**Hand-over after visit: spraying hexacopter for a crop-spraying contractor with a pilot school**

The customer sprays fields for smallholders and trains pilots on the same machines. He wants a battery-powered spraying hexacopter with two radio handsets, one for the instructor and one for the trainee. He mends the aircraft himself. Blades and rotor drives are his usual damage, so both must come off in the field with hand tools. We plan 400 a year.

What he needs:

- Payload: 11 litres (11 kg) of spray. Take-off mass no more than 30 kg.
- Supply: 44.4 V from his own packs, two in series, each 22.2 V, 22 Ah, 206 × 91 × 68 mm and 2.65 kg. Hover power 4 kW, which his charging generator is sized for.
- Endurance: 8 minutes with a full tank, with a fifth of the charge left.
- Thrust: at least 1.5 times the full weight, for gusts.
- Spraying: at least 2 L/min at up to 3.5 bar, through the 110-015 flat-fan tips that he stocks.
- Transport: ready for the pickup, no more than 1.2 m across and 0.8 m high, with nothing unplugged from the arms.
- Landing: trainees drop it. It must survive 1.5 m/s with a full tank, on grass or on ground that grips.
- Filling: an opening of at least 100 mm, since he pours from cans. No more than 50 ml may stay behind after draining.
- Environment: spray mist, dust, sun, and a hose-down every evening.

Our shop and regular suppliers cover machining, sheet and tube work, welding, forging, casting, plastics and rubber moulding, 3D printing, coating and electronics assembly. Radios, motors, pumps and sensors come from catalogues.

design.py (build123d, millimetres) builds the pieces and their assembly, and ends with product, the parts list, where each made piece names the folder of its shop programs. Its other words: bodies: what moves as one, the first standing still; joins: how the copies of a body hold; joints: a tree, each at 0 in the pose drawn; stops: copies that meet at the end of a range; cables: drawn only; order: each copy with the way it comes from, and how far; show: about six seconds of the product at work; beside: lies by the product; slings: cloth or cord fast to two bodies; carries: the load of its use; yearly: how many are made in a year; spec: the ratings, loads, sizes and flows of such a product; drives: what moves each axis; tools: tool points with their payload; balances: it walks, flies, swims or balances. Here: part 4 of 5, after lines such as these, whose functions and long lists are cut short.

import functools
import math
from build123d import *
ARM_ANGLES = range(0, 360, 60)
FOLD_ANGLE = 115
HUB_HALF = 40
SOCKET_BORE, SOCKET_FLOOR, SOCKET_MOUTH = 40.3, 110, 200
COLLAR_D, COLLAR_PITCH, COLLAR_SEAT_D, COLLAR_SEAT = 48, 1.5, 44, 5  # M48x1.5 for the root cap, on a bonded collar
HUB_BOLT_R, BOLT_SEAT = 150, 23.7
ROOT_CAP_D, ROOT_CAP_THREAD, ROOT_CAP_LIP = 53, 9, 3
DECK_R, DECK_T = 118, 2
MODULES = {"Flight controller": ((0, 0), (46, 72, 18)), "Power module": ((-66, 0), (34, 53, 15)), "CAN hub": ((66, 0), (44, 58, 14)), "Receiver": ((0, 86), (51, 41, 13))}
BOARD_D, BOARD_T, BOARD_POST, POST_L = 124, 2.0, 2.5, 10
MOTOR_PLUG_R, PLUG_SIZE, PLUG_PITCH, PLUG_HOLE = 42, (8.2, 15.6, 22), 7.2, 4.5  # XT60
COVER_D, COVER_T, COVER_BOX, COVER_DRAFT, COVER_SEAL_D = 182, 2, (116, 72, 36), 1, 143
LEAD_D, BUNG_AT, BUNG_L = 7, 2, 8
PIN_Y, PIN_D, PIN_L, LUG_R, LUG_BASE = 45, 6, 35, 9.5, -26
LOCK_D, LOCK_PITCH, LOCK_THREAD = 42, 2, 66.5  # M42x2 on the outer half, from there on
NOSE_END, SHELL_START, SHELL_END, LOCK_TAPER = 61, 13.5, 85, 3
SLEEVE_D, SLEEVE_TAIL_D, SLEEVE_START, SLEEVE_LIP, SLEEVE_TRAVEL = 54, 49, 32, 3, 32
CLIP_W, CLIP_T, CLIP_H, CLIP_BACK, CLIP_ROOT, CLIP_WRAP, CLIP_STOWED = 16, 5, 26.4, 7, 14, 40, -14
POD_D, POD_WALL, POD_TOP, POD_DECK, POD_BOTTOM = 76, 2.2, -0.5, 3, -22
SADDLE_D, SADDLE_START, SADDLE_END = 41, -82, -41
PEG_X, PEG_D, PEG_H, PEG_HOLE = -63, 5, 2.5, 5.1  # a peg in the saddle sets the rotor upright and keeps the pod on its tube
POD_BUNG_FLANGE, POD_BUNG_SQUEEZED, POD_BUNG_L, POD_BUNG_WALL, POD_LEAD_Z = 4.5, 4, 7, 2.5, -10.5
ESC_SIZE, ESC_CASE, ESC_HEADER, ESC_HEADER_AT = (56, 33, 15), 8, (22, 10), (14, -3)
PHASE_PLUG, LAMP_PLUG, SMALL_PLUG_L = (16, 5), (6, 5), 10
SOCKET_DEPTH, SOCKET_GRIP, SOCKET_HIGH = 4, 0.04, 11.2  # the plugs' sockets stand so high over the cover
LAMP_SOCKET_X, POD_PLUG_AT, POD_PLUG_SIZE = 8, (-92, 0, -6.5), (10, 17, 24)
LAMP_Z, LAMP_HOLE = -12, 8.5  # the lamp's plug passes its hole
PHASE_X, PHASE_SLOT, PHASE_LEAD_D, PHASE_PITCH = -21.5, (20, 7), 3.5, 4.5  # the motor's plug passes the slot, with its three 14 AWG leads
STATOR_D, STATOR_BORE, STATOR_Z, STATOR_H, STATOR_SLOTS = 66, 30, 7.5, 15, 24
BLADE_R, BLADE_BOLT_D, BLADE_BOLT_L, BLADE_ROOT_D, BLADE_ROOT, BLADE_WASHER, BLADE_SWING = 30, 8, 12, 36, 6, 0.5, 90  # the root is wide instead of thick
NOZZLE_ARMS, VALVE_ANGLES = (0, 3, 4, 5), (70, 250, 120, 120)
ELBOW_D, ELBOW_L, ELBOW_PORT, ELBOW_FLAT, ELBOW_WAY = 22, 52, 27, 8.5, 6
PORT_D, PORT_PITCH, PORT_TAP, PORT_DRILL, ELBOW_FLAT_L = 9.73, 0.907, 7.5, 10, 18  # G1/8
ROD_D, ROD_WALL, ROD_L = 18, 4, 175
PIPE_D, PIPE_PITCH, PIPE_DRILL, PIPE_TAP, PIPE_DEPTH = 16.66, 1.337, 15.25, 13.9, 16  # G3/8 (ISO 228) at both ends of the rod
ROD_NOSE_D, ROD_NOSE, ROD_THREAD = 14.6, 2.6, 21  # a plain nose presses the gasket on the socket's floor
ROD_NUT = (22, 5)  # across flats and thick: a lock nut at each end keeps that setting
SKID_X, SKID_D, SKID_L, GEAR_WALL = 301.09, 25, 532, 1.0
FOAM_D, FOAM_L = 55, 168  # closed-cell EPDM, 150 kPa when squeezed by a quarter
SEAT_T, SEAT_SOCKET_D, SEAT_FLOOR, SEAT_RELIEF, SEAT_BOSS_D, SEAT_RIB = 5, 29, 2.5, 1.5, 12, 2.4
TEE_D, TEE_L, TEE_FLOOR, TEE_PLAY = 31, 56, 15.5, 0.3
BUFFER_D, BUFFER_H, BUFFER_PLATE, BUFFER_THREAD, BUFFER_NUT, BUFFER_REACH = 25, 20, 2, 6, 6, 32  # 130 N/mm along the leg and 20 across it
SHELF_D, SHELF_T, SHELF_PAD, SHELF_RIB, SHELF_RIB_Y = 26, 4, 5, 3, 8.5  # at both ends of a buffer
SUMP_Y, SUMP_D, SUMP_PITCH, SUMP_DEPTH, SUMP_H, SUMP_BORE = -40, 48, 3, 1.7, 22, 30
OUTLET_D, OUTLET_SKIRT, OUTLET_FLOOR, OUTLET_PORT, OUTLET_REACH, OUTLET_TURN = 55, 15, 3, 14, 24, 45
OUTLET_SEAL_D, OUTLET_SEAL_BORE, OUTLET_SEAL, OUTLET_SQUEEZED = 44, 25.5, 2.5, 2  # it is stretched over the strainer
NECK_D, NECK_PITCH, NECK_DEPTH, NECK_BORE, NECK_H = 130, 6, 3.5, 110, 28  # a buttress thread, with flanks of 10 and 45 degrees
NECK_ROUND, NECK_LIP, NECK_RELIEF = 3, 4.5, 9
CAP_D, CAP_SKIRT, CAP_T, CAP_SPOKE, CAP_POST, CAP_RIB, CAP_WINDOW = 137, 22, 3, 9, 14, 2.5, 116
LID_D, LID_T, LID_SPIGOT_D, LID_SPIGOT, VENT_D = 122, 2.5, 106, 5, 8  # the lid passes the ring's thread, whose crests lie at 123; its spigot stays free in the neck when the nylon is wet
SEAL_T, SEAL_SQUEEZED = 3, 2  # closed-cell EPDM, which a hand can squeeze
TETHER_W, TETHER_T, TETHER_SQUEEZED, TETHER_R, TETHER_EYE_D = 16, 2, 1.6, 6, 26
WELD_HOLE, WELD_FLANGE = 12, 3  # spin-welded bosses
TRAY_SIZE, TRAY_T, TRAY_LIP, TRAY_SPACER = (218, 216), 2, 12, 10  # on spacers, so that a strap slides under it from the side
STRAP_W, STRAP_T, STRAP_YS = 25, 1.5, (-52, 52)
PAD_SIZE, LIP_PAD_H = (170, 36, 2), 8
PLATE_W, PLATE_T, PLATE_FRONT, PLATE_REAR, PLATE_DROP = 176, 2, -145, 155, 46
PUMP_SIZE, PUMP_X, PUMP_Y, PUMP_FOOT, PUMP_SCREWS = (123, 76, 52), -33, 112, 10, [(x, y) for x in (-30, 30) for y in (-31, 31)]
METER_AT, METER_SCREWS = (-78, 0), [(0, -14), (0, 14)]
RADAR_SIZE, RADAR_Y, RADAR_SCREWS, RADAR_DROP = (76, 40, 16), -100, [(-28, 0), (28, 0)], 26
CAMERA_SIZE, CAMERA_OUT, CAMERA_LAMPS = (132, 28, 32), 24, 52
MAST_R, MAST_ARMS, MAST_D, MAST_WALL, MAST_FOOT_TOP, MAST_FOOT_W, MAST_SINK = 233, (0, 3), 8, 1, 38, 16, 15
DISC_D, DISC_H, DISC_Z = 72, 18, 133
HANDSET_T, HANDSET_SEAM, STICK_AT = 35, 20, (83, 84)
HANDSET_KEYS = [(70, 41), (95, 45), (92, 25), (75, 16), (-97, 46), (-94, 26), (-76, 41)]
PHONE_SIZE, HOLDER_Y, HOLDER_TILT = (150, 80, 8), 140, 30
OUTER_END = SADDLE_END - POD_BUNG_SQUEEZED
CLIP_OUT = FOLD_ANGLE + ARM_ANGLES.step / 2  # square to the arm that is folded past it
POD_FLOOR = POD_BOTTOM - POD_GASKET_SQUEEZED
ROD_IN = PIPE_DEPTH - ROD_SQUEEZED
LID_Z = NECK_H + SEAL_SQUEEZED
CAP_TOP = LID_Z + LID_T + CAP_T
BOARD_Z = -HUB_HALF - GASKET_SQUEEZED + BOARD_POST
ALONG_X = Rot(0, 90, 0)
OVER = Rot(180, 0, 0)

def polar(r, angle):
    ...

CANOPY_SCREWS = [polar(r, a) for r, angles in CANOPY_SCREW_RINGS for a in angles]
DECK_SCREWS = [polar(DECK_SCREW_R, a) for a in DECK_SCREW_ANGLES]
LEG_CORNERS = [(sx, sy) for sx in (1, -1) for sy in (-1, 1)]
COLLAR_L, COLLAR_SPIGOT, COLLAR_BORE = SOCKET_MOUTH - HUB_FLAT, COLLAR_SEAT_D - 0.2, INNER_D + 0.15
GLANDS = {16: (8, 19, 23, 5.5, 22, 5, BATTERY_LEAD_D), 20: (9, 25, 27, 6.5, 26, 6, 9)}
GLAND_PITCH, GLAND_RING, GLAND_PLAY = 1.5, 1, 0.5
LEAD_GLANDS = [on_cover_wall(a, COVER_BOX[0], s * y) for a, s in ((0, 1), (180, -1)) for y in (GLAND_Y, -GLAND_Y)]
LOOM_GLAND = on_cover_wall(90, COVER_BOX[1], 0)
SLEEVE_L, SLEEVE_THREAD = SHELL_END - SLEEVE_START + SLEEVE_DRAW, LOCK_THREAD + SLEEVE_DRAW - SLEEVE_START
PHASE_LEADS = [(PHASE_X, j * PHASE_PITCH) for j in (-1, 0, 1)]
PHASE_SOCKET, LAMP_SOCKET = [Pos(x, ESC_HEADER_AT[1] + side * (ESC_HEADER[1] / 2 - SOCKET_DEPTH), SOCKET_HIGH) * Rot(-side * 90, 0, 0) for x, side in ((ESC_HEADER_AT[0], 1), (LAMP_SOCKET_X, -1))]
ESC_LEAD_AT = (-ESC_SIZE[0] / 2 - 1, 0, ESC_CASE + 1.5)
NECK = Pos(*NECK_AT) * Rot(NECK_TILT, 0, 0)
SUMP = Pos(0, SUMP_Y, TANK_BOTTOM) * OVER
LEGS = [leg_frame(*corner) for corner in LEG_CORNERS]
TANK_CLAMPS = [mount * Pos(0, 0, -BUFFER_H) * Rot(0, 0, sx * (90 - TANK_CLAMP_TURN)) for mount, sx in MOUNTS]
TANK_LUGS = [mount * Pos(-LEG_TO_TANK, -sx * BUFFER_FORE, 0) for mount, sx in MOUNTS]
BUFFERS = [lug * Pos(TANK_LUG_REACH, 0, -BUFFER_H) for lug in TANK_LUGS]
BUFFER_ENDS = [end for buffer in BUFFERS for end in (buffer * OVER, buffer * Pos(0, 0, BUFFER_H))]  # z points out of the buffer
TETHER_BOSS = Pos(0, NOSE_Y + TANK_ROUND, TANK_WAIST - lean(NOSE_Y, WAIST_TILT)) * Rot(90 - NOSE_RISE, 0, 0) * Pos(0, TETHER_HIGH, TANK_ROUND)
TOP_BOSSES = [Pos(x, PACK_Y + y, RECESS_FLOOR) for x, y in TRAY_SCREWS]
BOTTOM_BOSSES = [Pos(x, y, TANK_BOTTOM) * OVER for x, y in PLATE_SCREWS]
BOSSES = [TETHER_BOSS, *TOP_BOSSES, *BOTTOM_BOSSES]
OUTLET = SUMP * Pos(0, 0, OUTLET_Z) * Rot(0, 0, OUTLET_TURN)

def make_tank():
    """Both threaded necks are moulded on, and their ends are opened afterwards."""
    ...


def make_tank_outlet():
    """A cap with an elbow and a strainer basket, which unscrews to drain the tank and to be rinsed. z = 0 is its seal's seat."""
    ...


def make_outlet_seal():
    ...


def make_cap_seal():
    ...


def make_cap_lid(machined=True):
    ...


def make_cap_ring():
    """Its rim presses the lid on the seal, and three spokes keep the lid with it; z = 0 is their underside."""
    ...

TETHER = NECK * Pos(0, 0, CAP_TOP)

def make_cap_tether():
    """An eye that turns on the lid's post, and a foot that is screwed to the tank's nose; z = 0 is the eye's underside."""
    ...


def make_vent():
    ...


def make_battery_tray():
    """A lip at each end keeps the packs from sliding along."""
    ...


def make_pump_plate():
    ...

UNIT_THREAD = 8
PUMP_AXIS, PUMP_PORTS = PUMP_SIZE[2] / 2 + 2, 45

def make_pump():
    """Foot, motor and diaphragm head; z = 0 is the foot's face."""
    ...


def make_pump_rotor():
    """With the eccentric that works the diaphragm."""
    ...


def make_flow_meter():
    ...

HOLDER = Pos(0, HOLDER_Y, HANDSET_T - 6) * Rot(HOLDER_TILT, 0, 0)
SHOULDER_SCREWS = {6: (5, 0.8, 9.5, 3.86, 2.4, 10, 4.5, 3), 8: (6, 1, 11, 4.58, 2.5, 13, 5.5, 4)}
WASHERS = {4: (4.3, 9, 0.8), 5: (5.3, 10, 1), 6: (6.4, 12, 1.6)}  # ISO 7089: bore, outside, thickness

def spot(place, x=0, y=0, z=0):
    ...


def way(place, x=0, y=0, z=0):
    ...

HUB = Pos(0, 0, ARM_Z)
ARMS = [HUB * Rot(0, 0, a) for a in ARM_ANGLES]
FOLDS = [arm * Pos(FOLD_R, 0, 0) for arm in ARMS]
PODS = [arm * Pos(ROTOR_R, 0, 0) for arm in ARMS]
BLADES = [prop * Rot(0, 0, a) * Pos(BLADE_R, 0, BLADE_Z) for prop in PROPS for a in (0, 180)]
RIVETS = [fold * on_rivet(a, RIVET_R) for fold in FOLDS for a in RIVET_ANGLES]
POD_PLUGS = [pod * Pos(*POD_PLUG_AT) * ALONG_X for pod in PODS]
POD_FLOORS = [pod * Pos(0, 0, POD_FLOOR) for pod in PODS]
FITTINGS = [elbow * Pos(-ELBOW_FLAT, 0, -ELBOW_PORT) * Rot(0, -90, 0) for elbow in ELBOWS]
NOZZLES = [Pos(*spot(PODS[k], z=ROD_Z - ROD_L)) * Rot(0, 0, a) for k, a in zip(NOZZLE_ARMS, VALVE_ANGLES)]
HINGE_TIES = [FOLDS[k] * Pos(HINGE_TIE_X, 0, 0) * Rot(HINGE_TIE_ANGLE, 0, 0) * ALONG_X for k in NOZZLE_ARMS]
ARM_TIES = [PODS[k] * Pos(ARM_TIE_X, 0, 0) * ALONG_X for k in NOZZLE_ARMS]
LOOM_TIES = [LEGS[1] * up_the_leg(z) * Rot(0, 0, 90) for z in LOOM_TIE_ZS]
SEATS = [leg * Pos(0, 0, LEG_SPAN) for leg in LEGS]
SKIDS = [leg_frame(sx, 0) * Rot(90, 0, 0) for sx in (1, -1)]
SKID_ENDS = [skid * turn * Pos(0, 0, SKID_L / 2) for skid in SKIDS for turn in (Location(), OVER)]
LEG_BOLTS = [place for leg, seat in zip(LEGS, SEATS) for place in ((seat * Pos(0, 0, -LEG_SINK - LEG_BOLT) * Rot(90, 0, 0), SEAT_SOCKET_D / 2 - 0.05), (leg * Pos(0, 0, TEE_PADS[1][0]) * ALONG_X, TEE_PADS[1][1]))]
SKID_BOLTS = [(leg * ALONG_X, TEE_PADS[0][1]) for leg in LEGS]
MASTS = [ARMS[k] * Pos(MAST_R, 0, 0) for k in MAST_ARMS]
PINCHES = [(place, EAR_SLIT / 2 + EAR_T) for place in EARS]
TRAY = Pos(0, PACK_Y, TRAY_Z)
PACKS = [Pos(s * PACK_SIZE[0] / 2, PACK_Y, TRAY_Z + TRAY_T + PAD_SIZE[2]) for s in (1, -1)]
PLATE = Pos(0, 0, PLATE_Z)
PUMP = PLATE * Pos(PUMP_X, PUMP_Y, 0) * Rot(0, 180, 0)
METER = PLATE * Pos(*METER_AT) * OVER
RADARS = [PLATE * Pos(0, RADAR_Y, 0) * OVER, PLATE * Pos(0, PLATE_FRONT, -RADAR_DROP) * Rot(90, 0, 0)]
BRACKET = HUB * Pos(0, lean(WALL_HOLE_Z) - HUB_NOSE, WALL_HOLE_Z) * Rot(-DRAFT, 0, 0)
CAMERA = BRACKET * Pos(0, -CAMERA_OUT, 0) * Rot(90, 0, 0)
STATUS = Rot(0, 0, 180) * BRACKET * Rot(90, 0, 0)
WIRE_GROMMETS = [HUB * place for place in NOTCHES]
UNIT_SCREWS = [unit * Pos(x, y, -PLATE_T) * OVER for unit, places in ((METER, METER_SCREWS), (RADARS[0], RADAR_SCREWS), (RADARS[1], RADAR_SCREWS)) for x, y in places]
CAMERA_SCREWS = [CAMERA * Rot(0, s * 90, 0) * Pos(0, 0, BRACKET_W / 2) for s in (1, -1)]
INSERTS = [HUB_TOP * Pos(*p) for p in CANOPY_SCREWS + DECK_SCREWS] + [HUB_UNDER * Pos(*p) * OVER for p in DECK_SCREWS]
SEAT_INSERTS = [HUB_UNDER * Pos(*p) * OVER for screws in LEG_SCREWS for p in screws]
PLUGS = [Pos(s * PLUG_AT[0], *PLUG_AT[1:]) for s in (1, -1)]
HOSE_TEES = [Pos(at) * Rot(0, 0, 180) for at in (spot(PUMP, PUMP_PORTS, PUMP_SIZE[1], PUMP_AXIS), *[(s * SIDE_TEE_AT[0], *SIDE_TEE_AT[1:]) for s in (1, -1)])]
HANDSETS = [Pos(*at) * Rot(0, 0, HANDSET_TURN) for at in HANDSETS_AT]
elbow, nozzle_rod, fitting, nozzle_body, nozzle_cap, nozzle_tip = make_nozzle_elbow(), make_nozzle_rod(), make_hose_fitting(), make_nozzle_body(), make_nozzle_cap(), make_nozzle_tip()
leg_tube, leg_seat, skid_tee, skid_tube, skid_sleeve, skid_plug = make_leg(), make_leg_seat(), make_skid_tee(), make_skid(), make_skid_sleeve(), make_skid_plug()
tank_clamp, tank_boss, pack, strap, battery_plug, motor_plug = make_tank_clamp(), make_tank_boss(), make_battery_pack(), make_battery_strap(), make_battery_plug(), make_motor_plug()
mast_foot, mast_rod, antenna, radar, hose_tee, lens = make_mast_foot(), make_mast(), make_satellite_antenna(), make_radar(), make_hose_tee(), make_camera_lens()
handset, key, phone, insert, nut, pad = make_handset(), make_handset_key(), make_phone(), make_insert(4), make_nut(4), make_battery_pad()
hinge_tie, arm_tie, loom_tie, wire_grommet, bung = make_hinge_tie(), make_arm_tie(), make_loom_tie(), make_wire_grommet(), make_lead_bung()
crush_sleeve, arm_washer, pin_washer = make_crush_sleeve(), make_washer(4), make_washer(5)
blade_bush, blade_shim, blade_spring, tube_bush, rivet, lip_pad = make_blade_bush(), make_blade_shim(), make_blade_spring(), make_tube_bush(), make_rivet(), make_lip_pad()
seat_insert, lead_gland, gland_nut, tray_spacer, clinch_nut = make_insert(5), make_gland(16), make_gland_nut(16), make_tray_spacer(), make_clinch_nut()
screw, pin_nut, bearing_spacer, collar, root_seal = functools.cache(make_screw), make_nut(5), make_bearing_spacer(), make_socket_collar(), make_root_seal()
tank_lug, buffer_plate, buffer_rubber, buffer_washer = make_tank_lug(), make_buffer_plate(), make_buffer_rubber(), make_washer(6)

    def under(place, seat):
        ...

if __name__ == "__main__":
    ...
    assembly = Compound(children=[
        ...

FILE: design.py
        *[place * nozzle_body for place in NOZZLES],  # Nozzle body
        *[place * nozzle_cap for place in NOZZLES],  # Nozzle cap
        *[place * nozzle_tip for place in NOZZLES],  # Nozzle tip
        *[place * hinge_tie for place in HINGE_TIES],  # Hinge tie
        *[place * arm_tie for place in ARM_TIES],  # Arm tie
        *[place * loom_tie for place in LOOM_TIES],  # Loom tie
        *[mast * ALONG_X * mast_foot for mast in MASTS],  # Mast foot
        *[mast * Pos(0, 0, MAST_FOOT_TOP - MAST_SINK) * mast_rod for mast in MASTS],  # Mast
        *[mast * Pos(0, 0, DISC_Z) * antenna for mast in MASTS],  # Satellite antenna
        *[seat * leg_seat for seat in SEATS],  # Leg seat
        *[place * Pos(0, 0, SEAT_T) * screw("ISO7380 M5x14") for place in SEAT_INSERTS],  # Seat screw
        *[leg * Pos(0, 0, TEE_FLOOR) * leg_tube for leg in LEGS],  # Leg
        *[leg * skid_tee for leg in LEGS],  # Skid tee
        *[place * Pos(0, 0, seat) * screw("ISO7380 M4x35") for place, seat in LEG_BOLTS],  # Leg bolt
        *[under(place, seat) * nut for place, seat in LEG_BOLTS],  # Leg nut
        *[skid * skid_tube for skid in SKIDS],  # Skid
        *[place * Pos(0, 0, seat) * screw("ISO7380 M4x40") for place, seat in SKID_BOLTS],  # Skid bolt
        *[under(place, seat) * nut for place, seat in SKID_BOLTS],  # Skid nut
        *[end * Pos(0, 0, -FOAM_L) * skid_sleeve for end in SKID_ENDS],  # Skid sleeve
        *[end * skid_plug for end in SKID_ENDS],  # Skid plug
        *[place * tank_clamp for place in TANK_CLAMPS],  # Tank clamp
        *[place * Pos(0, 0, seat) * screw("ISO4762 M4x18") for place, seat in PINCHES],  # Pinch bolt
        *[under(place, seat) * nut for place, seat in PINCHES],  # Pinch nut
        Location() * make_tank(),  # Tank-1
        *[place * tank_boss for place in BOSSES],  # Tank boss
        *[place * tank_lug for place in TANK_LUGS],  # Tank lug
        *[place * buffer_rubber for place in BUFFERS],  # Buffer rubber
        *[end * OVER * buffer_plate for end in BUFFER_ENDS],  # Buffer plate
        *[end * Pos(0, 0, SHELF_PAD) * buffer_washer for end in BUFFER_ENDS],  # Buffer washer
        *[end * Pos(0, 0, SHELF_PAD + WASHERS[6][2]) * screw("ISO7380 M6x12") for end in BUFFER_ENDS],  # Buffer screw
        OUTLET * make_tank_outlet(),  # Tank outlet-1
        OUTLET * Pos(0, 0, -OUTLET_SEAL) * make_outlet_seal(),  # Outlet seal-1
        NECK * Pos(0, 0, LID_Z - SEAL_T) * make_cap_seal(),  # Cap seal-1
        NECK * Pos(0, 0, LID_Z) * make_cap_lid(),  # Cap lid-1
        NECK * Pos(0, 0, LID_Z + LID_T) * make_cap_ring(),  # Cap ring-1
        TETHER * make_cap_tether(),  # Cap tether-1
        TETHER_BOSS * Pos(0, 0, WELD_FLANGE + TETHER_SQUEEZED) * pin_washer,  # Tether washer-1
        TETHER_BOSS * Pos(0, 0, WELD_FLANGE + TETHER_SQUEEZED + WASHERS[5][2]) * screw("ISO7380 M5x10"),  # Tether screw-1
        NECK * Pos(0, 0, CAP_TOP + TETHER_T + 0.2) * make_vent(),  # Vent-1
        TRAY * make_battery_tray(),  # Battery tray-1
        *[place * Pos(0, 0, WELD_FLANGE) * tray_spacer for place in TOP_BOSSES],  # Tray spacer
        *[place * Pos(0, 0, WELD_FLANGE + TRAY_SPACER + TRAY_T) * screw("ISO7380 M5x20") for place in TOP_BOSSES],  # Tray screw
        *[TRAY * Pos(0, y, TRAY_T) * pad for y in STRAP_YS],  # Battery pad
        *[TRAY * Rot(0, 0, a) * Pos(0, TRAY_SIZE[1] / 2 - TRAY_T, TRAY_LIP - LIP_PAD_H / 2) * Rot(90, 0, 0) * lip_pad for a in (0, 180)],  # Lip pad
        *[place * pack for place in PACKS],  # Battery pack
        *[TRAY * Pos(0, y, 0) * strap for y in STRAP_YS],  # Battery strap
        *[place * battery_plug for place in PLUGS],  # Battery plug
        PLATE * make_pump_plate(),  # Pump plate-1
        *[place * Pos(0, 0, WELD_FLANGE + PLATE_T) * screw("ISO7380 M5x10") for place in BOTTOM_BOSSES],  # Plate screw
        PUMP * make_pump(),  # Pump-1
        *[under(PUMP * Pos(*p), PLATE_T) * clinch_nut for p in PUMP_SCREWS],  # Pump nut
        *[PUMP * Pos(*p, PUMP_FOOT) * screw("ISO7380 M4x14") for p in PUMP_SCREWS],  # Pump screw
        PUMP * Pos(0, 0, PUMP_AXIS) * make_pump_rotor(),  # Pump rotor-1
        METER * make_flow_meter(),  # Flow meter-1
        *[place * radar for place in RADARS],  # Radar
        *[place * screw("ISO7380 M4x8") for place in UNIT_SCREWS],  # Unit screw
        *[place * hose_tee for place in HOSE_TEES],  # Hose tee
        *[place * handset for place in HANDSETS],  # Handset
        *[place * Pos(x, y, HANDSET_T) * key for place in HANDSETS for x, y in HANDSET_KEYS],  # Handset key
        *[place * HOLDER * Pos(0, PHONE_SIZE[1] / 2, 0) * phone for place in HANDSETS],  # Phone
    ])


# ---- The product
BLACK, GREY, WHITE = "#1c1c1b plastic", "#3a3a37 plastic", "#e2e1d8 plastic"
TUBE_GREY, GUNMETAL, ANODISED = "#3b3b38 paint", "#4d4c47 paint", "#1c1c1b anodised"
NYLON, ALLOY, SHEET, DIE_CAST, RUBBER = "PA6-GF30", "aluminium 6061-T6", "aluminium 5052-H32", "aluminium A380", "rubber EPDM"
LEG_ALLOY, ACETAL, BRASS = "aluminium 7075-T6", "acetal (POM)", "brass C360"


def thread(male, d, pitch, a, b):
    return {"male": male, "d": d, "pitch": pitch, "from": list(a), "to": list(b)}


def made(name, material, finish, *threads, **more):
    return {name: {"folder": name.lower().replace(" ", "_"), "material": material, "finish": finish, **({"threads": list(threads)} if threads else {}), **more}}


def bought(name, what, material, finish, grams, *threads, **more):
    return {name: {"bought": what, "material": material, "finish": finish, "grams": grams, **({"threads": list(threads)} if threads else {}), **more}}


def shoulder_thread(d):
    thread_d, pitch, end, _, undercut, *_ = SHOULDER_SCREWS[d]
    return thread(True, thread_d, pitch, (0, 0, -undercut), (0, 0, -end))


def gland_thread(d, male):
    return thread(male, d, GLAND_PITCH, (0, 0, 0 if male else -COVER_T), (0, 0, GLAND_RING - GLANDS[d][0]))


def unit_threads(places):
    return [thread(False, 4, 0.7, (x, y, 0), (x, y, UNIT_THREAD)) for x, y in places]


# Every screw that has no lock nut is set with medium thread lock, which is no join of its own here
STANDARD = {"Canopy screw": "ISO7380 M4x12", "Deck screw": "ISO7380 M4x10", "Cover screw": "ISO7380 M4x12", "Board screw": "TAPPING 2.9x9.5", "Bracket bolt": "ISO7380 M4x12",
            "Camera screw": "ISO7380 M4x8", "Arm bolt": "ISO4762 M4x55", "Elbow screw": "ISO7380 M4x12", "Clamp screw": "ISO4762 M4x16", "Pod screw": "ISO7380 M3x10",
            "Motor screw": "ISO4762 M4x8", "Propeller screw": "ISO4762 M3x25", "Seat screw": "ISO7380 M5x14", "Leg bolt": "ISO7380 M4x35", "Skid bolt": "ISO7380 M4x40",
            "Pinch bolt": "ISO4762 M4x18", "Buffer screw": "ISO7380 M6x12", "Tether screw": "ISO7380 M5x10", "Tray screw": "ISO7380 M5x20", "Plate screw": "ISO7380 M5x10", "Unit screw": "ISO7380 M4x8",
            "Pump screw": "ISO7380 M4x14", "Arm washer": "ISO7089 M4", "Pin washer": "ISO7089 M5", "Tether washer": "ISO7089 M5", "Buffer washer": "ISO7089 M6",
            "Pin nut": "ISO7040 M5", **{f"{use} nut": "ISO10511 M4" for use in ("Bracket", "Arm", "Leg", "Skid", "Pinch")}}
MOTOR_SET = "frameless outrunner motor 6615, 24 slots, 28 poles, 150 KV, 44.4 V, 50 A"
NOZZLE_SET = "flat-fan nozzle 110-015 with drip valve and quarter-turn cap, G3/8 inlet with a flat seat"
PUMP_SET = "diaphragm pump with brushless motor 48 V 60 W, 5 L/min, 3.5 bar, IP67"
CAMERA_SET = "FPV camera with two LED lamps, 12 V 6 W"
LEAD_GLAND_SET = "nylon cable gland M16 x 1.5 for an 8.5 mm lead, IP68"
LOOM_GLAND_SET = "nylon cable gland M20 x 1.5 with a slit insert for four leads, IP68"
BUFFER_SET = "rubber buffer mount 25 x 20 M6, two tapped holes, chloroprene"
HANDSET_SET = "radio handset 2.4 GHz, 12 channels, with cell and phone clamp"

pieces = {
    **made("Hub", NYLON, BLACK),
    **made("Socket collar", ALLOY, ANODISED, thread(True, COLLAR_D, COLLAR_PITCH, (0, 0, 0), (0, 0, COLLAR_L))),
    **made("Canopy", "ASA", "#2e2d29 plastic"),
    **made("Canopy gasket", "foam", "black rubber"),
    **made("Deck", "phenolic laminate", BLACK),
    **made("Board cover", "PA6-GF30 V0", BLACK),
    **made("Cover gasket", "foam", "black rubber"),
    **made("Distribution board", "FR4", "green"),
    **made("Camera bracket", SHEET, GUNMETAL),
    **made("Inner tube", ALLOY, TUBE_GREY),
    **made("Outer tube", ALLOY, TUBE_GREY),
    **made("Root cap", NYLON, BLACK, thread(False, COLLAR_D, COLLAR_PITCH, (0, 0, -ROOT_CAP_THREAD), (0, 0, 0))),
    **made("Inner hinge", NYLON, GREY),
    **made("Outer hinge", NYLON, GREY, thread(True, LOCK_D, LOCK_PITCH, (LOCK_THREAD, 0, 0), (SHELL_END, 0, 0))),
    **made("Crush sleeve", ALLOY, "aluminium"),
    **made("Lock sleeve", NYLON, BLACK, thread(False, LOCK_D, LOCK_PITCH, (0, 0, SLEEVE_THREAD), (0, 0, SLEEVE_L))),
    **made("Arm clip", NYLON, BLACK),
    **made("Motor mount", DIE_CAST, GUNMETAL),
    **made("Clamp cap", DIE_CAST, GUNMETAL),
    **made("Pod cover", DIE_CAST, GUNMETAL),
    **made("Pod gasket", "foam", "black rubber"),
    **made("Pod bung", RUBBER, "black rubber"),
    **made("Phase grommet", RUBBER, "black rubber"),
    **made("Stator carrier", ALLOY, "aluminium"),
    **made("Bell", ALLOY, "#55544e anodised"),
    **made("Motor shaft", "stainless steel 420", "stainless steel"),
    **made("Propeller hub", ALLOY, "#66655f anodised"),
    **made("Propeller plate", ALLOY, "#66655f anodised"),
    **made("Blade CCW", NYLON, "#292927 plastic"),
    **made("Blade CW", NYLON, "#292927 plastic"),
    **made("Blade bush", BRASS, "brass"),
    **made("Nozzle elbow", ACETAL, BLACK, thread(False, PIPE_D, PIPE_PITCH, (0, 0, -ELBOW_L), (0, 0, PIPE_TAP - ELBOW_L))),
    **made("Nozzle rod", ACETAL, BLACK, *[thread(True, PIPE_D, PIPE_PITCH, (0, 0, z + s * ROD_NOSE), (0, 0, z + s * ROD_THREAD)) for z, s in ((0, 1), (ROD_L, -1))]),
    **made("Mast foot", NYLON, GREY),
    **made("Mast", ALLOY, ANODISED),
    **made("Leg seat", NYLON, BLACK),
    **made("Leg", LEG_ALLOY, "#2c2c2a paint"),
    **made("Skid tee", NYLON, GREY),
    **made("Skid", LEG_ALLOY, TUBE_GREY),
    **made("Skid sleeve", "foam", "black rubber"),
    **made("Tank clamp", NYLON, GREY),
    **made("Tank", "HDPE", WHITE, *[thread(True, d, pitch, spot(place, z=NECK_RELIEF), spot(place, z=high - NECK_LIP))
                                    for place, d, pitch, high in ((NECK, NECK_D, NECK_PITCH, NECK_H), (SUMP, SUMP_D, SUMP_PITCH, SUMP_H))]),
    **made("Tank lug", "HDPE", WHITE),
    **made("Cap seal", "foam", "black rubber"),
    **made("Cap lid", "PA6", BLACK),
    **made("Cap ring", "PP", WHITE, thread(False, NECK_D, NECK_PITCH, (0, 0, -CAP_SKIRT), (0, 0, -LID_T - 1))),
    **made("Cap tether", RUBBER, "black rubber"),
    **made("Battery tray", SHEET, "black paint"),
    **made("Battery pad", RUBBER, "black rubber"),
    **made("Lip pad", RUBBER, "black rubber"),
    **made("Pump plate", SHEET, "black paint"),
    **{name: {"bought": what, "material": "stainless steel A2", "finish": "stainless steel"} for name, what in STANDARD.items()},
    "Root seal": {"bought": "ORING 40x2", "material": RUBBER},
    "Lock ring": {"bought": "ORING 39x2", "material": RUBBER},
    "Insert": {"bought": "INSERT M4x8"},
    "Seat insert": {"bought": "INSERT M5x10"},
    "Pump nut": {"bought": "CLINCH M4"},
    "Bearing outer ring": {"bought": "BEARING 6900"},
    "Bearing inner ring": {"bought": "BEARING 6900"},
    **bought("Flight controller", "flight controller for sprayers, with gyros, accelerometers and barometer, 5 V 5 W", "aluminium", GUNMETAL, 87),
    **bought("Power module", "power module, 11 to 60 V in, 5 V 3 A and 12 V 2 A out, with fuse", "aluminium", GUNMETAL, 45),
    **bought("CAN hub", "CAN hub, 12 V", "ABS", BLACK, 50),
    **bought("Receiver", "radio receiver and video transmitter 2.4 GHz, with aerials and a camera port, 12 V 4 W", "ABS", BLACK, 30),
    **bought("Status lamp", "LED status lamp 5 V 0.5 W", "PC", "clear", 12),
    **bought("Lead gland", LEAD_GLAND_SET, "PA6", BLACK, 6.4, gland_thread(16, True)),
    **bought("Lead gland nut", LEAD_GLAND_SET, "PA6", BLACK, 1.3, gland_thread(16, False)),
    **bought("Loom gland", LOOM_GLAND_SET, "PA6", BLACK, 12.8, gland_thread(20, True)),
    **bought("Loom gland nut", LOOM_GLAND_SET, "PA6", BLACK, 2, gland_thread(20, False)),
    **bought("Wire grommet", "slit slide-in grommet for a 6 mm notch, 2.5 mm lead, 2.5 mm panel", RUBBER, "black rubber", 0.4),
    **bought("Lead bung", "rubber cable bung for tube 40 x 1, slit, for a 7 mm lead", RUBBER, "black rubber", 5),
    **bought("Motor plug", "XT60 connector pair, 60 A", "PA6", "#e0a820 plastic", 8),
    **bought("Pod plug", "sealed connector pair, IP67, two poles of 60 A and two for signals", "PA6", BLACK, 9),
    **bought("Phase plug", "sealed plug, IP67, three poles of 50 A", "PA6", BLACK, 2),
    **bought("Lamp plug", "sealed plug, IP67, two poles of 1 A", "PA6", BLACK, 0.4),
    **bought("Battery plug", "QS8 anti-spark connector pair, 110 A continuous, 300 A peak", "PA6", "#c8922a plastic", 45),
    **bought("Tube bush", "push-in end bush for tube 35 x 1, rounded 28 mm bore", "PA6", BLACK, 2.6),
    **bought("Arm rivet", "blind rivet 4 x 10, countersunk 90 degrees, aluminium", "aluminium", "aluminium", 0.6, set=True),
    **bought("Camera", CAMERA_SET, "ABS", GREY, 90, *[thread(False, 4, 0.7, (s * CAMERA_SIZE[0] / 2, 0, 0), (s * (CAMERA_SIZE[0] / 2 - UNIT_THREAD), 0, 0)) for s in (1, -1)]),
    **bought("Camera lens", CAMERA_SET, "PC", "white plastic", 1),
    **bought("Motor controller", "field-oriented motor controller, potted, 12S 80 A", "epoxy", BLACK, 70),
    **bought("Pod lamp", "LED navigation lamp 5 V 0.5 W", "PC", "#c9cdc4 plastic", 3),
    **bought("Stator", MOTOR_SET, "electrical steel", "copper", 235),
    **bought("Magnet ring", MOTOR_SET, "steel", "nickel", 70),
    **bought("Shaft spacer", "spacer ring 10.2 x 16 x 2.2", "stainless steel", "stainless steel", 2),
    **bought("Bearing spacer", "spacer tube 10.2 x 13 x 11.5", "aluminium", "aluminium", 1.6),
    **bought("Shaft wave washer", "wave spring washer 10 x 16 x 0.2, for 10 mm shaft, 1.6 high when free, 30 N", "stainless spring steel", "stainless steel", 0.2, flexible=True),
    **bought("Clip washer", "wave spring washer 6.2 x 11 x 0.15, 1.5 high when free, 25 N", "stainless spring steel", "stainless steel", 0.1, flexible=True),
    **bought("Shaft circlip", "shaft circlip DIN 471 10 x 1, groove 9.6 x 1.1", "stainless spring steel", "stainless steel", 0.4),
    **bought("Blade washer", "ptfe washer 8.2 x 20 x 0.5", "PTFE", "white plastic", 0.3),
    **bought("Blade shim", "shim ring 8 x 14 x 0.5, stainless, DIN 988", "stainless steel", "stainless steel", 0.4),
    **bought("Blade spring", "disc spring DIN 2093 C, 16 x 8.2 x 0.4, stainless, 0.9 high when free, 130 N", "stainless spring steel", "stainless steel", 0.47, flexible=True),
    **bought("Blade bolt", "shoulder screw 8 x 12, M6, ISO 7379, stainless", "stainless steel", "stainless steel", 12.2, shoulder_thread(BLADE_BOLT_D)),
    **bought("Hinge pin", "shoulder screw 6 x 35, M5, ISO 7379, stainless", "stainless steel", "stainless steel", 11.6, shoulder_thread(PIN_D)),
    **bought("Hose fitting", "push-in fitting G1/8, 8 mm tube, straight, 10 bar", "acetal", BLACK, 6, thread(True, PORT_D, PORT_PITCH, (0, 0, 0), (0, 0, -6))),
    **bought("Rod seal", "flat gasket 9 x 14.5 x 3, for G3/8", RUBBER, "black rubber", 0.35),
    **bought("Rod nut", "plastic lock nut G3/8, 22 across flats, 5 thick", "PA6", BLACK, 1.3, thread(False, PIPE_D, PIPE_PITCH, (0, 0, 0), (0, 0, ROD_NUT[1]))),
    **bought("Hose tee", "push-in tee, 8 mm tube, 10 bar", "acetal", BLACK, 12),
    **bought("Hinge tie", "cable tie 4.8 x 200", "PA6", BLACK, 1.2, flexible=True),
    **bought("Arm tie", "cable tie 4.8 x 160", "PA6", BLACK, 1, flexible=True),
    **bought("Loom tie", "cable tie 4.8 x 120", "PA6", BLACK, 0.8, flexible=True),
    **bought("Nozzle body", NOZZLE_SET, "PA6", BLACK, 42, thread(False, PIPE_D, PIPE_PITCH, (0, 0, ROD_IN), (0, 0, ROD_IN - PIPE_TAP))),
    **bought("Nozzle cap", NOZZLE_SET, "acetal", "#2fa23c plastic", 6),
    **bought("Nozzle tip", NOZZLE_SET, "acetal", BLACK, 3),
    **bought("Satellite antenna", "GNSS receiver with compass, 5 V 0.5 W", "ASA", "#262626 plastic", 50),
    **bought("Skid plug", "rubber end plug for tube 25 x 1", "rubber", GREY, 4),
    **bought("Tank boss", "spin-weld boss with blind M5 stainless insert", "HDPE", WHITE, 4, thread(False, 5, 0.8, (0, 0, WELD_FLANGE), (0, 0, -7))),
    **bought("Buffer plate", BUFFER_SET, "zinc steel", "zinc steel", 8.4, thread(False, BUFFER_THREAD, 1, (0, 0, 0), (0, 0, BUFFER_NUT))),
    **bought("Buffer rubber", BUFFER_SET, "rubber CR", "black rubber", 8.8, flexible=True),
    **bought("Tank outlet", "tank outlet cap 48 x 3 with 50 mesh strainer and swivel elbow, 12 mm push-in", "PP", BLACK, 35, thread(False, SUMP_D, SUMP_PITCH, (0, 0, -OUTLET_SKIRT), (0, 0, -OUTLET_SEAL))),
    **bought("Outlet seal", "flat gasket 25.5 x 44 x 2.5", RUBBER, "black rubber", 2.4),
    **bought("Tray spacer", "aluminium round spacer M5 x 10, plain, outside 10", "aluminium", "aluminium", 1.5),
    **bought("Vent", "breather plug M8 with an umbrella valve that only lets air in", "PA6", BLACK, 2, thread(True, VENT_D, 1.25, (0, 0, 0), (0, 0, -7))),
    **bought("Battery pack", "lithium polymer battery pack 6S 22.2 V 22 Ah 25C, with protection board and thermistor", "lithium polymer", "#505253 plastic", 2650),
    **bought("Battery strap", "hook-and-loop cinch strap 25 x 650", "fabric", "black fabric", 14, flexible=True),
    **bought("Pump", PUMP_SET, "PA6", BLACK, 300),
    **bought("Pump rotor", PUMP_SET, "steel", "steel", 88),
    **bought("Flow meter", "turbine flow meter 0.3 to 6 L/min, 5 V, 12 mm push-in", "acetal", BLACK, 45, *unit_threads(METER_SCREWS)),

    **bought("Radar", "radar range sensor 24 GHz, CAN, 12 V 2 W", "ASA", BLACK, 95, *unit_threads(RADAR_SCREWS)),
    **bought("Handset", HANDSET_SET, "ABS", "#3d4049 plastic", 555),
    **bought("Handset key", HANDSET_SET, "ABS", "white plastic", 0.7),
    **bought("Phone", "mobile phone", "glass", "#555a62 plastic", 170, prop=True),
}


def some(name, first, last=None):
    return [f"{name}-{n}" for n in range(first, (last or first) + 1)]


def share(name, k, each=1):
    """The copies of a piece that belong to the arm, leg or nozzle k."""
    return some(name, k * each + 1, (k + 1) * each)


def one(name, k=0):
    return f"{name}-{k + 1}"


def put(copies, come=(0, 0, 1), travel=40, **more):
    return {"put": [copies] if isinstance(copies, str) else copies, "from": list(come), "travel": travel, **more}


def group(name, first, *steps):
    return {"group": name, "steps": [{"put": [first] if isinstance(first, str) else first}, *steps]}


def hinge(name, on, moves, at, axis=(0, 0, 1), **more):
    return {"name": name, "type": "hinge", "on": on, "moves": moves, "at": at, "axis": axis, **more}


ABOVE, BELOW = (0, 0, 1), (0, 0, -1)
ARM_COUNT = len(ARMS)
UNLOCKED = 360 * SLEEVE_TRAVEL / LOCK_PITCH
HALF_FOLD = 70  # the next arm gives way so far before this one can close
SPINS = [1 if k % 2 == 0 else -1 for k in range(ARM_COUNT)]
bodies, joints, stops, drives = {"frame": ["Hub-1"]}, [], [], []
joins = [[n, "Hub-1", "press"] for n in some("Insert", 1, len(INSERTS)) + some("Seat insert", 1, len(SEAT_INSERTS))]  # knurled and melted in
UPPER_INSERTS = len(CANOPY_SCREWS + DECK_SCREWS)


def made_ready(k):
    """Blades folded inward and the sleeve screwed back."""
    n = k % ARM_COUNT + 1
    return {f"sleeve {n}": UNLOCKED, f"blade {n}a": BLADE_SWING, f"blade {n}b": -BLADE_SWING}


# The hub with its board
order = [
    {"put": ["Hub-1"]},
    put(some("Insert", 1, UPPER_INSERTS), ABOVE, 12), put(some("Insert", UPPER_INSERTS + 1, len(INSERTS)) + some("Seat insert", 1, len(SEAT_INSERTS)), BELOW, 12),
    group("board", "Distribution board-1", put(some("Motor plug", 1, 6), ABOVE, 10)),
    group("board cover", "Board cover-1", put("Cover gasket-1", ABOVE, 8),
          *[step for name, k, place in [*[("Lead gland", k, place) for k, place in enumerate(LEAD_GLANDS)], ("Loom gland", 0, LOOM_GLAND)]
            for step in (put(one(name, k), way(place, z=1), 40), put(one(f"{name} nut", k), way(place, z=-1), 10, path=[way(place, z=-10), (0, 0, 35)]))],
          put("@board", ABOVE, 20), put(some("Board screw", 1, 4), ABOVE, 12)),
    put("@board cover", BELOW, 40), put(some("Cover screw", 1, 4), BELOW, 14),
    put("Camera bracket-1", way(BRACKET, y=-1), 30), put(some("Bracket bolt", 1, 2), way(BRACKET, y=-1), 16), put(some("Bracket nut", 1, 2), way(BRACKET, y=1), 4, path=[way(BRACKET, y=8), (0, 0, 35)]),
    put("Status lamp-1", way(STATUS, z=1), 10),
]
joins += [[n, "Distribution board-1", "solder"] for n in some("Motor plug", 1, 6)]  # only the socket is soldered there; the lead's plug is drawn with it
joins += [["Status lamp-1", "Hub-1", "glue"], ["Canopy gasket-1", "Hub-1", "glue"], ["Cover gasket-1", "Board cover-1", "glue"]]
joins += [[one(name), "Deck-1", "glue"] for name in MODULES]  # they sit on double-sided foam tape

# The landing gear: each side is built on its skid, and pushed up into its seats
def bolted(use, k, place, travel):
    return [put(one(f"{use} bolt", k), way(place, z=1), travel), put(one(f"{use} nut", k), way(place, z=-1), 10)]


order += [put(some("Leg seat", 1, len(LEGS)), BELOW, 20), put(some("Seat screw", 1, len(SEAT_INSERTS)), BELOW, 16)]
for side in (0, 1):
    steps, pair = [], (2 * side, 2 * side + 1)
    for k in pair:
        up = way(LEGS[k], z=1)
        steps += [put(one("Skid tee", k), (0, LEG_CORNERS[k][1], 0), SKID_L / 2), *bolted("Skid", k, SKID_BOLTS[k][0], 44), put(one("Leg", k), up, 50), *bolted("Leg", 2 * k + 1, LEG_BOLTS[2 * k + 1][0], 38),
                  put(one("Tank clamp", k), up, 200), *bolted("Pinch", k, PINCHES[k][0], 20)]
        joins.append([one("Tank clamp", k), one("Leg", k), "clamp"])
    for k in pair:
        steps += [put(one("Skid sleeve", k), way(SKID_ENDS[k], z=1), FOAM_L + 10), put(one("Skid plug", k), way(SKID_ENDS[k], z=1), 16)]
        joins += [[one("Skid sleeve", k), one("Skid", side), "glue"], [one("Skid plug", k), one("Skid", side), "press"]]
    order += [group(f"gear {side + 1}", one("Skid", side), *steps), put(f"@gear {side + 1}", way(LEGS[pair[0]], z=-1), 50)]
    for k in pair:
        order += bolted("Leg", 2 * k, LEG_BOLTS[2 * k][0], 38)

# The arms and their drives. Each arm is built whole with its lead in it, and the slit bung goes round that lead last; then it is pushed into the hub
propellers = []
for k, (fold, pod) in enumerate(zip(FOLDS, PODS)):
    n, out, back, left, right = k + 1, way(fold, x=1), way(fold, x=-1), way(fold, y=1), way(fold, y=-1)
    rings = [share(f"Bearing {ring} ring", k, 2) for ring in ("outer", "inner")]
    blades, washers, bolts = share("Blade CCW" if SPINS[k] > 0 else "Blade CW", k // 2, 2), share("Blade washer", k, 4), share("Arm bolt", k, 3)
    arm_washers, sleeves, nuts = share("Arm washer", k, 6), share("Crush sleeve", k, 3), share("Arm nut", k, 3)
    rivets, bushes, shims, springs = (share(name, k, 2) for name in ("Arm rivet", "Blade bush", "Blade shim", "Blade spring"))
    bodies[f"arm {n}"] = [*[one(name, k) for name in ("Outer hinge", "Lock ring", "Outer tube", "Tube bush", "Pod plug", "Pod bung", "Motor mount", "Clamp cap", "Pod cover", "Pod gasket")],
                          *[one(name, k) for name in ("Motor controller", "Phase plug", "Lamp plug", "Phase grommet", "Pod lamp", "Stator carrier", "Stator")],
                          *rivets, *rings[0], *share("Clamp screw", k, 4), *share("Pod screw", k, 4), *share("Motor screw", k, 4)]
    bodies[f"rotor {n}"] = [*[one(name, k) for name in ("Bell", "Magnet ring", "Motor shaft", "Bearing spacer", "Shaft spacer", "Shaft wave washer", "Shaft circlip", "Propeller hub", "Propeller plate")],
                            *rings[1], *washers, *shims, *springs, *share("Propeller screw", k, 4), *share("Blade bolt", k, 2)]
    bodies[f"sleeve {n}"], bodies[f"clip {n}"] = [one("Lock sleeve", k)], [one("Arm clip", k)]
    joints += [
        # Open, the sleeve locks the arm; folded, the next arm's clip holds it on its stop. Only the sleeve's part is listed
        hinge(f"fold {n}", "frame", f"arm {n}", spot(fold, y=PIN_Y), range=[0, FOLD_ANGLE], after={**made_ready(k), **made_ready(k + 1), f"fold {n % ARM_COUNT + 1}": HALF_FOLD}),
        {"name": f"sleeve {n}", "type": "screw", "on": f"arm {n}", "moves": f"sleeve {n}", "at": spot(fold, x=SLEEVE_START), "axis": out, "pitch": LOCK_PITCH, "range": [0, UNLOCKED], "comes_out": True,
         "holds_by": [one("Lock ring", k), one("Lock sleeve", k)]},
        hinge(f"clip {n}", "frame", f"clip {n}", spot(fold, y=-PIN_Y), range=[CLIP_STOWED, CLIP_OUT], holds_by=[one("Clip washer", k), one("Arm clip", k)]),
        hinge(f"rotor {n}", f"arm {n}", f"rotor {n}", spot(pod, z=STATOR_Z)),
    ]
    for j, letter in enumerate("ab"):
        bodies[f"blade {n}{letter}"] = [blades[j], bushes[j]]
        joints.append(hinge(f"blade {n}{letter}", f"rotor {n}", f"blade {n}{letter}", spot(BLADES[2 * k + j]), range=[-BLADE_SWING, BLADE_SWING], holds_by=[washers[2 * j + 1], blades[j]]))
        stops += [{"joint": f"blade {n}{letter}", "at": at, "between": [blades[j], one("Propeller hub", k)]} for at in (-BLADE_SWING, BLADE_SWING)]
        joins.append([blades[j], bushes[j], "overmould"])
    stops += [{"joint": f"fold {n}", "at": FOLD_ANGLE, "between": [one("Outer hinge", k), one("Inner hinge", k)]},
              {"joint": f"fold {n}", "at": 0, "between": [one("Outer hinge", k), one("Inner hinge", k)]},
              {"joint": f"clip {n}", "at": CLIP_OUT, "between": [one("Arm clip", k), one("Inner hinge", k)]}]
    # 150 KV gives 0.064 N m an ampere: 25 A rated, 50 A peak. A full hover asks 1.4 N m at 4000 rpm; 1.8 times the weight, 2.5 N m at 5400 rpm and 40 V
    drives.append({"joint": f"rotor {n}", "by": [one("Stator", k), one("Magnet ring", k)], "rated": 1.6, "peak": 3.2, "speed": 5400 * 6})
    joins += [[one("Outer tube", k), one("Outer hinge", k), "glue"], [one("Clamp cap", k), one("Outer tube", k), "clamp"], [one("Stator", k), one("Stator carrier", k), "glue"],
              [one("Magnet ring", k), one("Bell", k), "glue"], [one("Motor shaft", k), one("Bell", k), "press"], [one("Motor controller", k), one("Pod cover", k), "glue"],
              [one("Pod lamp", k), one("Motor mount", k), "glue"], [one("Shaft circlip", k), one("Motor shaft", k), "snap"], *[[ring, one("Stator carrier", k), "press"] for ring in rings[0]]]
    joins += [[one("Socket collar", k), "Hub-1", "glue"], [one("Lead bung", k), one("Inner tube", k), "press"], [one("Tube bush", k), one("Outer tube", k), "press"],
              *[[name, one("Outer tube", k), "stake"] for name in rivets], [sleeves[0], "Hub-1", "press"], *[[sleeve, one("Inner hinge", k), "press"] for sleeve in sleeves[1:]]]
    joins += [[one("Pod gasket", k), one("Pod cover", k), "glue"], [one("Pod bung", k), one("Outer tube", k), "press"], [one("Phase grommet", k), one("Stator carrier", k), "press"],
              *[[one(name, k), one("Motor controller", k), "press"] for name in ("Phase plug", "Lamp plug")]]
    cross_bolts = [[put(sleeves[j], ABOVE, 70), put(arm_washers[2 * j], ABOVE, 20), put(bolts[j], ABOVE, 75), put(arm_washers[2 * j + 1], BELOW, 20), put(nuts[j], BELOW, 25)] for j in range(3)]
    steps = []
    if k in MAST_ARMS:
        m = MAST_ARMS.index(k)
        steps += [put(one("Mast foot", m), out, 150), *bolted("Pinch", len(LEGS) + m, PINCHES[len(LEGS) + m][0], 20)]
        joins += [[one("Mast foot", m), one("Inner tube", k), "clamp"], [one("Mast", m), one("Mast foot", m), "glue"], [one("Satellite antenna", m), one("Mast", m), "glue"]]
    steps += [
        put(one("Inner hinge", k), out, 95), *cross_bolts[1], *cross_bolts[2],
        group(f"lined tube {n}", one("Outer tube", k), put(one("Tube bush", k), back, 12)),
        group(f"outer arm {n}", one("Outer hinge", k), put(one("Lock ring", k), out, 25), put(f"@lined tube {n}", out, 75), *[put(name, way(place, z=1), 14) for name, place in zip(rivets, RIVETS[2 * k:])]),
        put(f"@outer arm {n}", left, 50), put(one("Arm clip", k), right, 25), put(one("Clip washer", k), right, 20),
        put(share("Hinge pin", k, 2), ABOVE, 50), put(share("Pin washer", k, 2), BELOW, 12), put(share("Pin nut", k, 2), BELOW, 12), put(one("Lock sleeve", k), out, 290),
        group(f"bell {n}", one("Bell", k), put(one("Magnet ring", k), BELOW, 25), put(one("Motor shaft", k), ABOVE, 42), put(one("Shaft spacer", k), BELOW, 32), put(one("Shaft wave washer", k), BELOW, 30)),
        group(f"motor {n}", one("Stator carrier", k), put([rings[0][0], rings[1][0]], BELOW, 12), put(one("Bearing spacer", k), ABOVE, 20), put([rings[0][1], rings[1][1]], ABOVE, 10),
              put(one("Stator", k), ABOVE, 22), put(f"@bell {n}", ABOVE, 30), put(one("Shaft circlip", k), BELOW, 6), put(one("Phase grommet", k), BELOW, 10)),
        # The motor's plug has passed the slots and the lamp's its hole, and they are plugged in just before the cover is closed
        group(f"cover {n}", one("Pod cover", k), put([one("Pod gasket", k), one("Motor controller", k)], ABOVE, 10), put(one("Phase plug", k), left, 8), put(one("Lamp plug", k), right, 8)),
        group(f"pod {n}", one("Motor mount", k), put(f"@motor {n}", ABOVE, 10), put(share("Motor screw", k, 4), BELOW, 26), put(one("Pod lamp", k), out, 8), put(f"@cover {n}", BELOW, 18),
              put(share("Pod screw", k, 4), BELOW, 14)),
        put(one("Pod plug", k), out, 50), put(one("Pod bung", k), out, 12), put(f"@pod {n}", BELOW, 70, path=[(0, 0, -PEG_H - 1), way(fold, x=50)]), put(one("Clamp cap", k), ABOVE, 40), put(share("Clamp screw", k, 4), ABOVE, 30),
        put(one("Root cap", k), back, 110), put(one("Root seal", k), back, 100), put(one("Lead bung", k), back, 14),
    ]
    order += [put(one("Socket collar", k), out, 10), group(f"whole arm {n}", one("Inner tube", k), *steps), put(f"@whole arm {n}", out, 100), *cross_bolts[0]]
    propellers += [put(one("Propeller hub", k), ABOVE, 12), put(washers[::2], ABOVE, 12), *[group(f"bushed {name}", bush, put(name, ABOVE, 12)) for name, bush in zip(blades, bushes)],
                   *[put(f"@bushed {name}", ABOVE, 20) for name in blades], put(washers[1::2], ABOVE, 10), put(shims, ABOVE, 10), put(springs, ABOVE, 10), put(one("Propeller plate", k), ABOVE, 10),
                   put(share("Blade bolt", k, 2), ABOVE, 30), put(share("Propeller screw", k, 4), ABOVE, 33)]

# The nozzles
for j, k in enumerate(NOZZLE_ARMS):
    nozzle = [one(name, j) for name in ("Nozzle body", "Nozzle cap", "Nozzle tip")]
    seals, nuts = share("Rod seal", j, 2), share("Rod nut", j, 2)
    bodies[f"arm {k + 1}"] += [one("Nozzle elbow", j), one("Hose fitting", j), one("Nozzle rod", j), one("Arm tie", j), *share("Elbow screw", j, 3), *seals, *nuts, *nozzle]
    joins += [[one("Hinge tie", j), one("Inner hinge", k), "tie"], [one("Arm tie", j), one("Outer tube", k), "tie"]]
    order += [put(one("Nozzle elbow", j), BELOW, 12), put(share("Elbow screw", j, 3), BELOW, 14), put(one("Hose fitting", j), way(FITTINGS[j], z=1), 10), put(seals[0], BELOW, 20),
              group(f"rod {j + 1}", one("Nozzle rod", j), put(nuts[0], ABOVE, 22), put(nuts[1], BELOW, 22)), put(f"@rod {j + 1}", BELOW, 18),
              group(f"nozzle {j + 1}", nozzle, put(seals[1], ABOVE, 20)), put(f"@nozzle {j + 1}", BELOW, 18),
              {"put": [one("Hinge tie", j), one("Arm tie", j)], "in_place": "tied"}]

# The tank, with what hangs under it. Its bosses are spin welded. It comes in low between the front legs, and is lifted and moved aft onto the clamps.
NECK_UP = way(NECK, z=1)


def buffer_screw(k):
    return [put(one(name, k), way(BUFFER_ENDS[k], z=1), 16) for name in ("Buffer washer", "Buffer screw")]


buffers = []
for k, lug in enumerate(TANK_LUGS):
    buffers += [put(one("Tank lug", k), way(lug, x=1), 20), put([one("Buffer rubber", k), *share("Buffer plate", k, 2)], way(lug, x=1), 30), *buffer_screw(2 * k + 1)]
order += [
    group("pump plate", "Pump plate-1", put(some("Pump nut", 1, 4), ABOVE, 6), put(["Flow meter-1", "Radar-1"], BELOW, 20), put("Radar-2", (0, -1, 0), 20),
          put(some("Unit screw", 1, 4), ABOVE, 12), put(some("Unit screw", 5, 6), (0, 1, 0), 12)),
    group("tank", "Tank-1", *[put(one("Tank boss", k), way(place, z=1), 14) for k, place in enumerate(BOSSES)], *buffers,
          put(some("Tray spacer", 1, 4), ABOVE, 20), put("Battery tray-1", ABOVE, 20), put(some("Tray screw", 1, 4), ABOVE, 24), put(some("Battery pad", 1, 2) + some("Lip pad", 1, 2), ABOVE, 20),
          put("@pump plate", BELOW, 45), put(some("Plate screw", 1, 4), BELOW, 14), put(["Pump-1", "Pump rotor-1"], BELOW, 20), put(some("Pump screw", 1, 4), BELOW, 50),
          group("outlet", "Tank outlet-1", put("Outlet seal-1", ABOVE, 35)), put("@outlet", BELOW, 40)),
    put("@tank", (0, -1, 0), 420, path=[(0, 0, 1), (0, -45, 0), (0, 0, -110), (0, -380, 0)]), *[step for k in range(len(LEGS)) for step in buffer_screw(2 * k)],
    group("lid", "Cap lid-1", put("Cap seal-1", way(NECK, z=-1), 8)),
    put("@lid", NECK_UP, 12), put("Cap ring-1", NECK_UP, 30),
    put("Cap tether-1", NECK_UP, 12), put("Vent-1", NECK_UP, 12), put("Tether washer-1", way(TETHER_BOSS, z=1), 10), put("Tether screw-1", way(TETHER_BOSS, z=1), 14),
    put(some("Hose tee", 1, 3) + some("Battery plug", 1, 2), BELOW, 5),  # they hang on their hoses and leads
    {"put": some("Loom tie", 1, 2), "in_place": "tied"},
]
joins += [[name, "Tank-1", "weld"] for name in some("Tank boss", 1, len(BOSSES)) + some("Tank lug", 1, len(LEGS))] + [["Cap seal-1", "Cap lid-1", "glue"]] + [[name, "Pump plate-1", "press"] for name in some("Pump nut", 1, 4)]
joins += [[name, "Battery tray-1", "glue"] for name in some("Battery pad", 1, 2) + some("Lip pad", 1, 2)] + [[name, "Leg-2", "tie"] for name in some("Loom tie", 1, 2)]
joins.append(["Outlet seal-1", "Tank outlet-1", "press"])
bodies["cap"], bodies["outlet"], bodies["pump rotor"] = ["Cap ring-1", "Cap lid-1", "Cap seal-1", "Vent-1"], ["Tank outlet-1", "Outlet seal-1"], ["Pump rotor-1"]
joints += [{"name": "cap", "type": "screw", "on": "frame", "moves": "cap", "at": spot(NECK, z=NECK_H), "axis": NECK_UP, "pitch": NECK_PITCH, "range": [0, 360 * (NECK_H - LID_Z - LID_T + CAP_SKIRT) / NECK_PITCH], "comes_out": True},
           {"name": "outlet", "type": "screw", "on": "frame", "moves": "outlet", "at": spot(OUTLET), "axis": BELOW, "pitch": SUMP_PITCH, "range": [0, 360 * (OUTLET_SKIRT - OUTLET_SQUEEZED) / SUMP_PITCH], "comes_out": True},
           hinge("pump", "frame", "pump rotor", spot(PUMP, z=PUMP_AXIS), (1, 0, 0))]
drives.append({"joint": "pump", "by": ["Pump-1", "Pump rotor-1"], "rated": 0.15, "peak": 0.3, "speed": 18000})  # 47 W at the shaft at 3000 rpm, from 60 W

# Avionics, canopy, battery and propellers
order += [
    put(["Camera-1", *some("Camera lens", 1, 3)], way(CAMERA, z=1), 40), *[put(one("Camera screw", k), way(place, z=1), 10) for k, place in enumerate(CAMERA_SCREWS)],
    put("Deck-1", ABOVE, 20), put(some("Deck screw", 1, 4), ABOVE, 14), put([one(name) for name in MODULES], ABOVE, 20),
    put(some("Wire grommet", 1, len(WIRE_GROMMETS)), ABOVE, 12), put("Canopy gasket-1", ABOVE, 30), put("Canopy-1", ABOVE, 40), put(some("Canopy screw", 1, len(CANOPY_SCREWS)), ABOVE, 40),
    put(some("Mast", 1, 2), ABOVE, 20), put(some("Satellite antenna", 1, 2), ABOVE, 15),
    *[put(name, (0, 1, 0), 380, path=[(0, 0, TRAY_LIP - 3), (0, 380, 0)]) for name in some("Battery pack", 1, 2)], {"put": some("Battery strap", 1, 2), "in_place": "wound"},
    *propellers,
]
for k, place in enumerate(HANDSETS):
    order += [put([one("Handset", k), *share("Handset key", k, len(HANDSET_KEYS))], ABOVE, 20), put(one("Phone", k), way(place * HOLDER, z=1), 20)]
    joins.append([one("Phone", k), one("Handset", k), "rests"])  # the holder's sprung jaws grip it
joins += [[strap, pack, "tie"] for strap in some("Battery strap", 1, 2) for pack in ("Battery pack-1", "Battery pack-2", "Battery tray-1")]  # cinched, and shut by hook and loop


def lead(d, finish, *runs, leave=None, arrive=None):
    """A cable or hose through runs of (body, place, points). It points midway between its neighbours, unless a point brings its own direction."""
    rows = [(body, Vector(spot(place, *p[:3])), p[3:] and way(place, *p[3])) for body, place, points in runs for p in points]
    chords = [(b[1] - a[1]).normalized() for a, b in zip(rows, rows[1:])]
    ways = [leave or chords[0], *[a + b for a, b in zip(chords, chords[1:])], arrive or chords[-1]]
    return {"d": d, "finish": finish, "through": [[body, list(p), [round(v, 3) for v in Vector(own or w).normalized()]] for (body, p, own), w in zip(rows, ways)]}


def wire(d, place, *points, finish="black rubber", **ends):
    return lead(d, finish, ("frame", place, points), **ends)


# Supply rails
#   44.4 V: two 6S 22 Ah packs, each through a QS8 plug (110 A, 300 A peak), two glands and two 6 AWG leads to the distribution board, which puts them in series.
#     The board feeds six XT60 plugs, and through fuses the pump (3 A) and the power module (2 A).
#   5 V 3 A, from the power module: flight controller, status lamp, satellite antennas, flow meter.
#   12 V 2 A, from the power module: CAN hub, radars, receiver, and through the receiver the camera and its lamps.
# Loads
#   Motors 1 to 6: an 80 A field-oriented controller in each pod. The stator's three 14 AWG leads and the lamp's lead end in sealed plugs on its header, and are long enough to lower the cover.
#     One braided sleeve (two 14 AWG silicone leads, throttle and ground) runs through each arm, from an XT60 in the hub to a sealed plug in the outer tube; its throttle pair goes on to the flight controller.
#     They have no brake or encoder: the controller reads the rotor's place from the windings.
#   Pump: its own controller; one lead from the board, whose throttle pair goes on to the flight controller. Flow meter, radars, antennas: one lead each to the CAN hub.
#   Camera: one lead (supply, video, lamp switch) to the receiver, which sends the view to the handsets.
#   Stop: the handset disarms the motors through the receiver, a lost link brings the aircraft home, and either QS8 plug cuts all power.
WORLD, HOSE = Location(), "#dcdccf plastic"
FORE, AFT = (0, -1, 0), (0, 1, 0)
PLUG_TOP = BOARD_Z + BOARD_T + PLUG_SIZE[2]
MODULE_Z, SOCKET_Z = HUB_HALF + DECK_T + 8, POD_FLOOR + SOCKET_HIGH
PHASE_END, PHASE_LOOP = PHASE_SOCKET.position.Y + SMALL_PLUG_L, 15
# Each motor's lead lies coiled in the outer tube, so that the fold can draw 90 mm of it out.
COIL_R, COIL_PITCH, COIL_START = 12, 64, -298
COIL = [(COIL_START + COIL_PITCH * k / 4, *polar(COIL_R, 90 * k), (COIL_PITCH, *polar(2 * math.pi * COIL_R, 90 * k + 90))) for k in range(11)]


def phase_run(j):
    """A motor's lead: down through the grommet, level in a quarter turn, and round in a half turn over the controller to its plug."""
    top, bend, heading = Vector(*PHASE_LEADS[j + 1], STATOR_Z - 2), 3 * PHASE_LEAD_D, polar(1, 65 + 12 * j)
    level, centre = Vector(top.X, top.Y, SOCKET_Z), Vector(ESC_HEADER_AT[0] - PHASE_LOOP, PHASE_END, SOCKET_Z)
    loop = [(*(centre + Vector(polar(PHASE_LOOP + j * PHASE_PITCH, a))), (*polar(1, a - 90), 0)) for a in (120, 60, 0)]
    return [(*top, BELOW), (top.X, top.Y, SOCKET_Z + bend, BELOW), (*(level + Vector(heading) * bend), (*heading, 0)), *loop]


cables = []
for k, (arm, pod) in enumerate(zip(ARMS, PODS)):
    body, out = f"arm {k + 1}", way(arm, x=1)
    cables += [
        lead(LEAD_D, "black rubber", ("frame", arm, [(MOTOR_PLUG_R, 0, PLUG_TOP), (49, 0, 0), (70, 0, 6), (SOCKET_FLOOR + BUNG_AT + 3, 0, 0, (1, 0, 0)), (HUB_BOLT_R, 8, 0), (185, 7, -5), (222, 0, 8), (258, 7, -5), (290, 10, 4), (325, 10, -4), (365, 4, -7)]),
             (body, pod, [*COIL, POD_PLUG_AT]), leave=ABOVE, arrive=out),
        lead(LEAD_D, "black rubber", (body, POD_PLUGS[k], [(0, 0, POD_PLUG_SIZE[2])]), (body, pod, [(x, 0, POD_LEAD_Z, (1, 0, 0)) for x in (OUTER_END, SADDLE_END)]), (body, POD_FLOORS[k], [(*ESC_LEAD_AT, (2, 0, -1))]), leave=out),
        *[lead(PHASE_LEAD_D, "black rubber", (body, pod, phase_run(j))) for j in (-1, 0, 1)],
        lead(1.6, "red rubber", (body, pod, [(POD_D / 2 - 3, 0, LAMP_Z), (27.5, -5.5, LAMP_Z), (21, -15.5, LAMP_Z), (13, -19.5, LAMP_Z)]), (body, POD_FLOORS[k] * LAMP_SOCKET, [(0, 0, SMALL_PLUG_L, BELOW)]), leave=way(pod, x=-1)),
    ]
    side, across = (1 if k < 3 else -1), (11, 0, -11, -11, 0, 11)[k]
    cables.append(wire(2, HUB, (*polar(MOTOR_PLUG_R - 2, ARM_ANGLES[k]), PLUG_TOP), (across, side * 48, 22), (across, side * 52, HUB_HALF), (across, side * 46, MODULE_Z), (across, side * 34, MODULE_Z + 1),
                       finish="white rubber", leave=ABOVE, arrive=(0, -side, 0)))
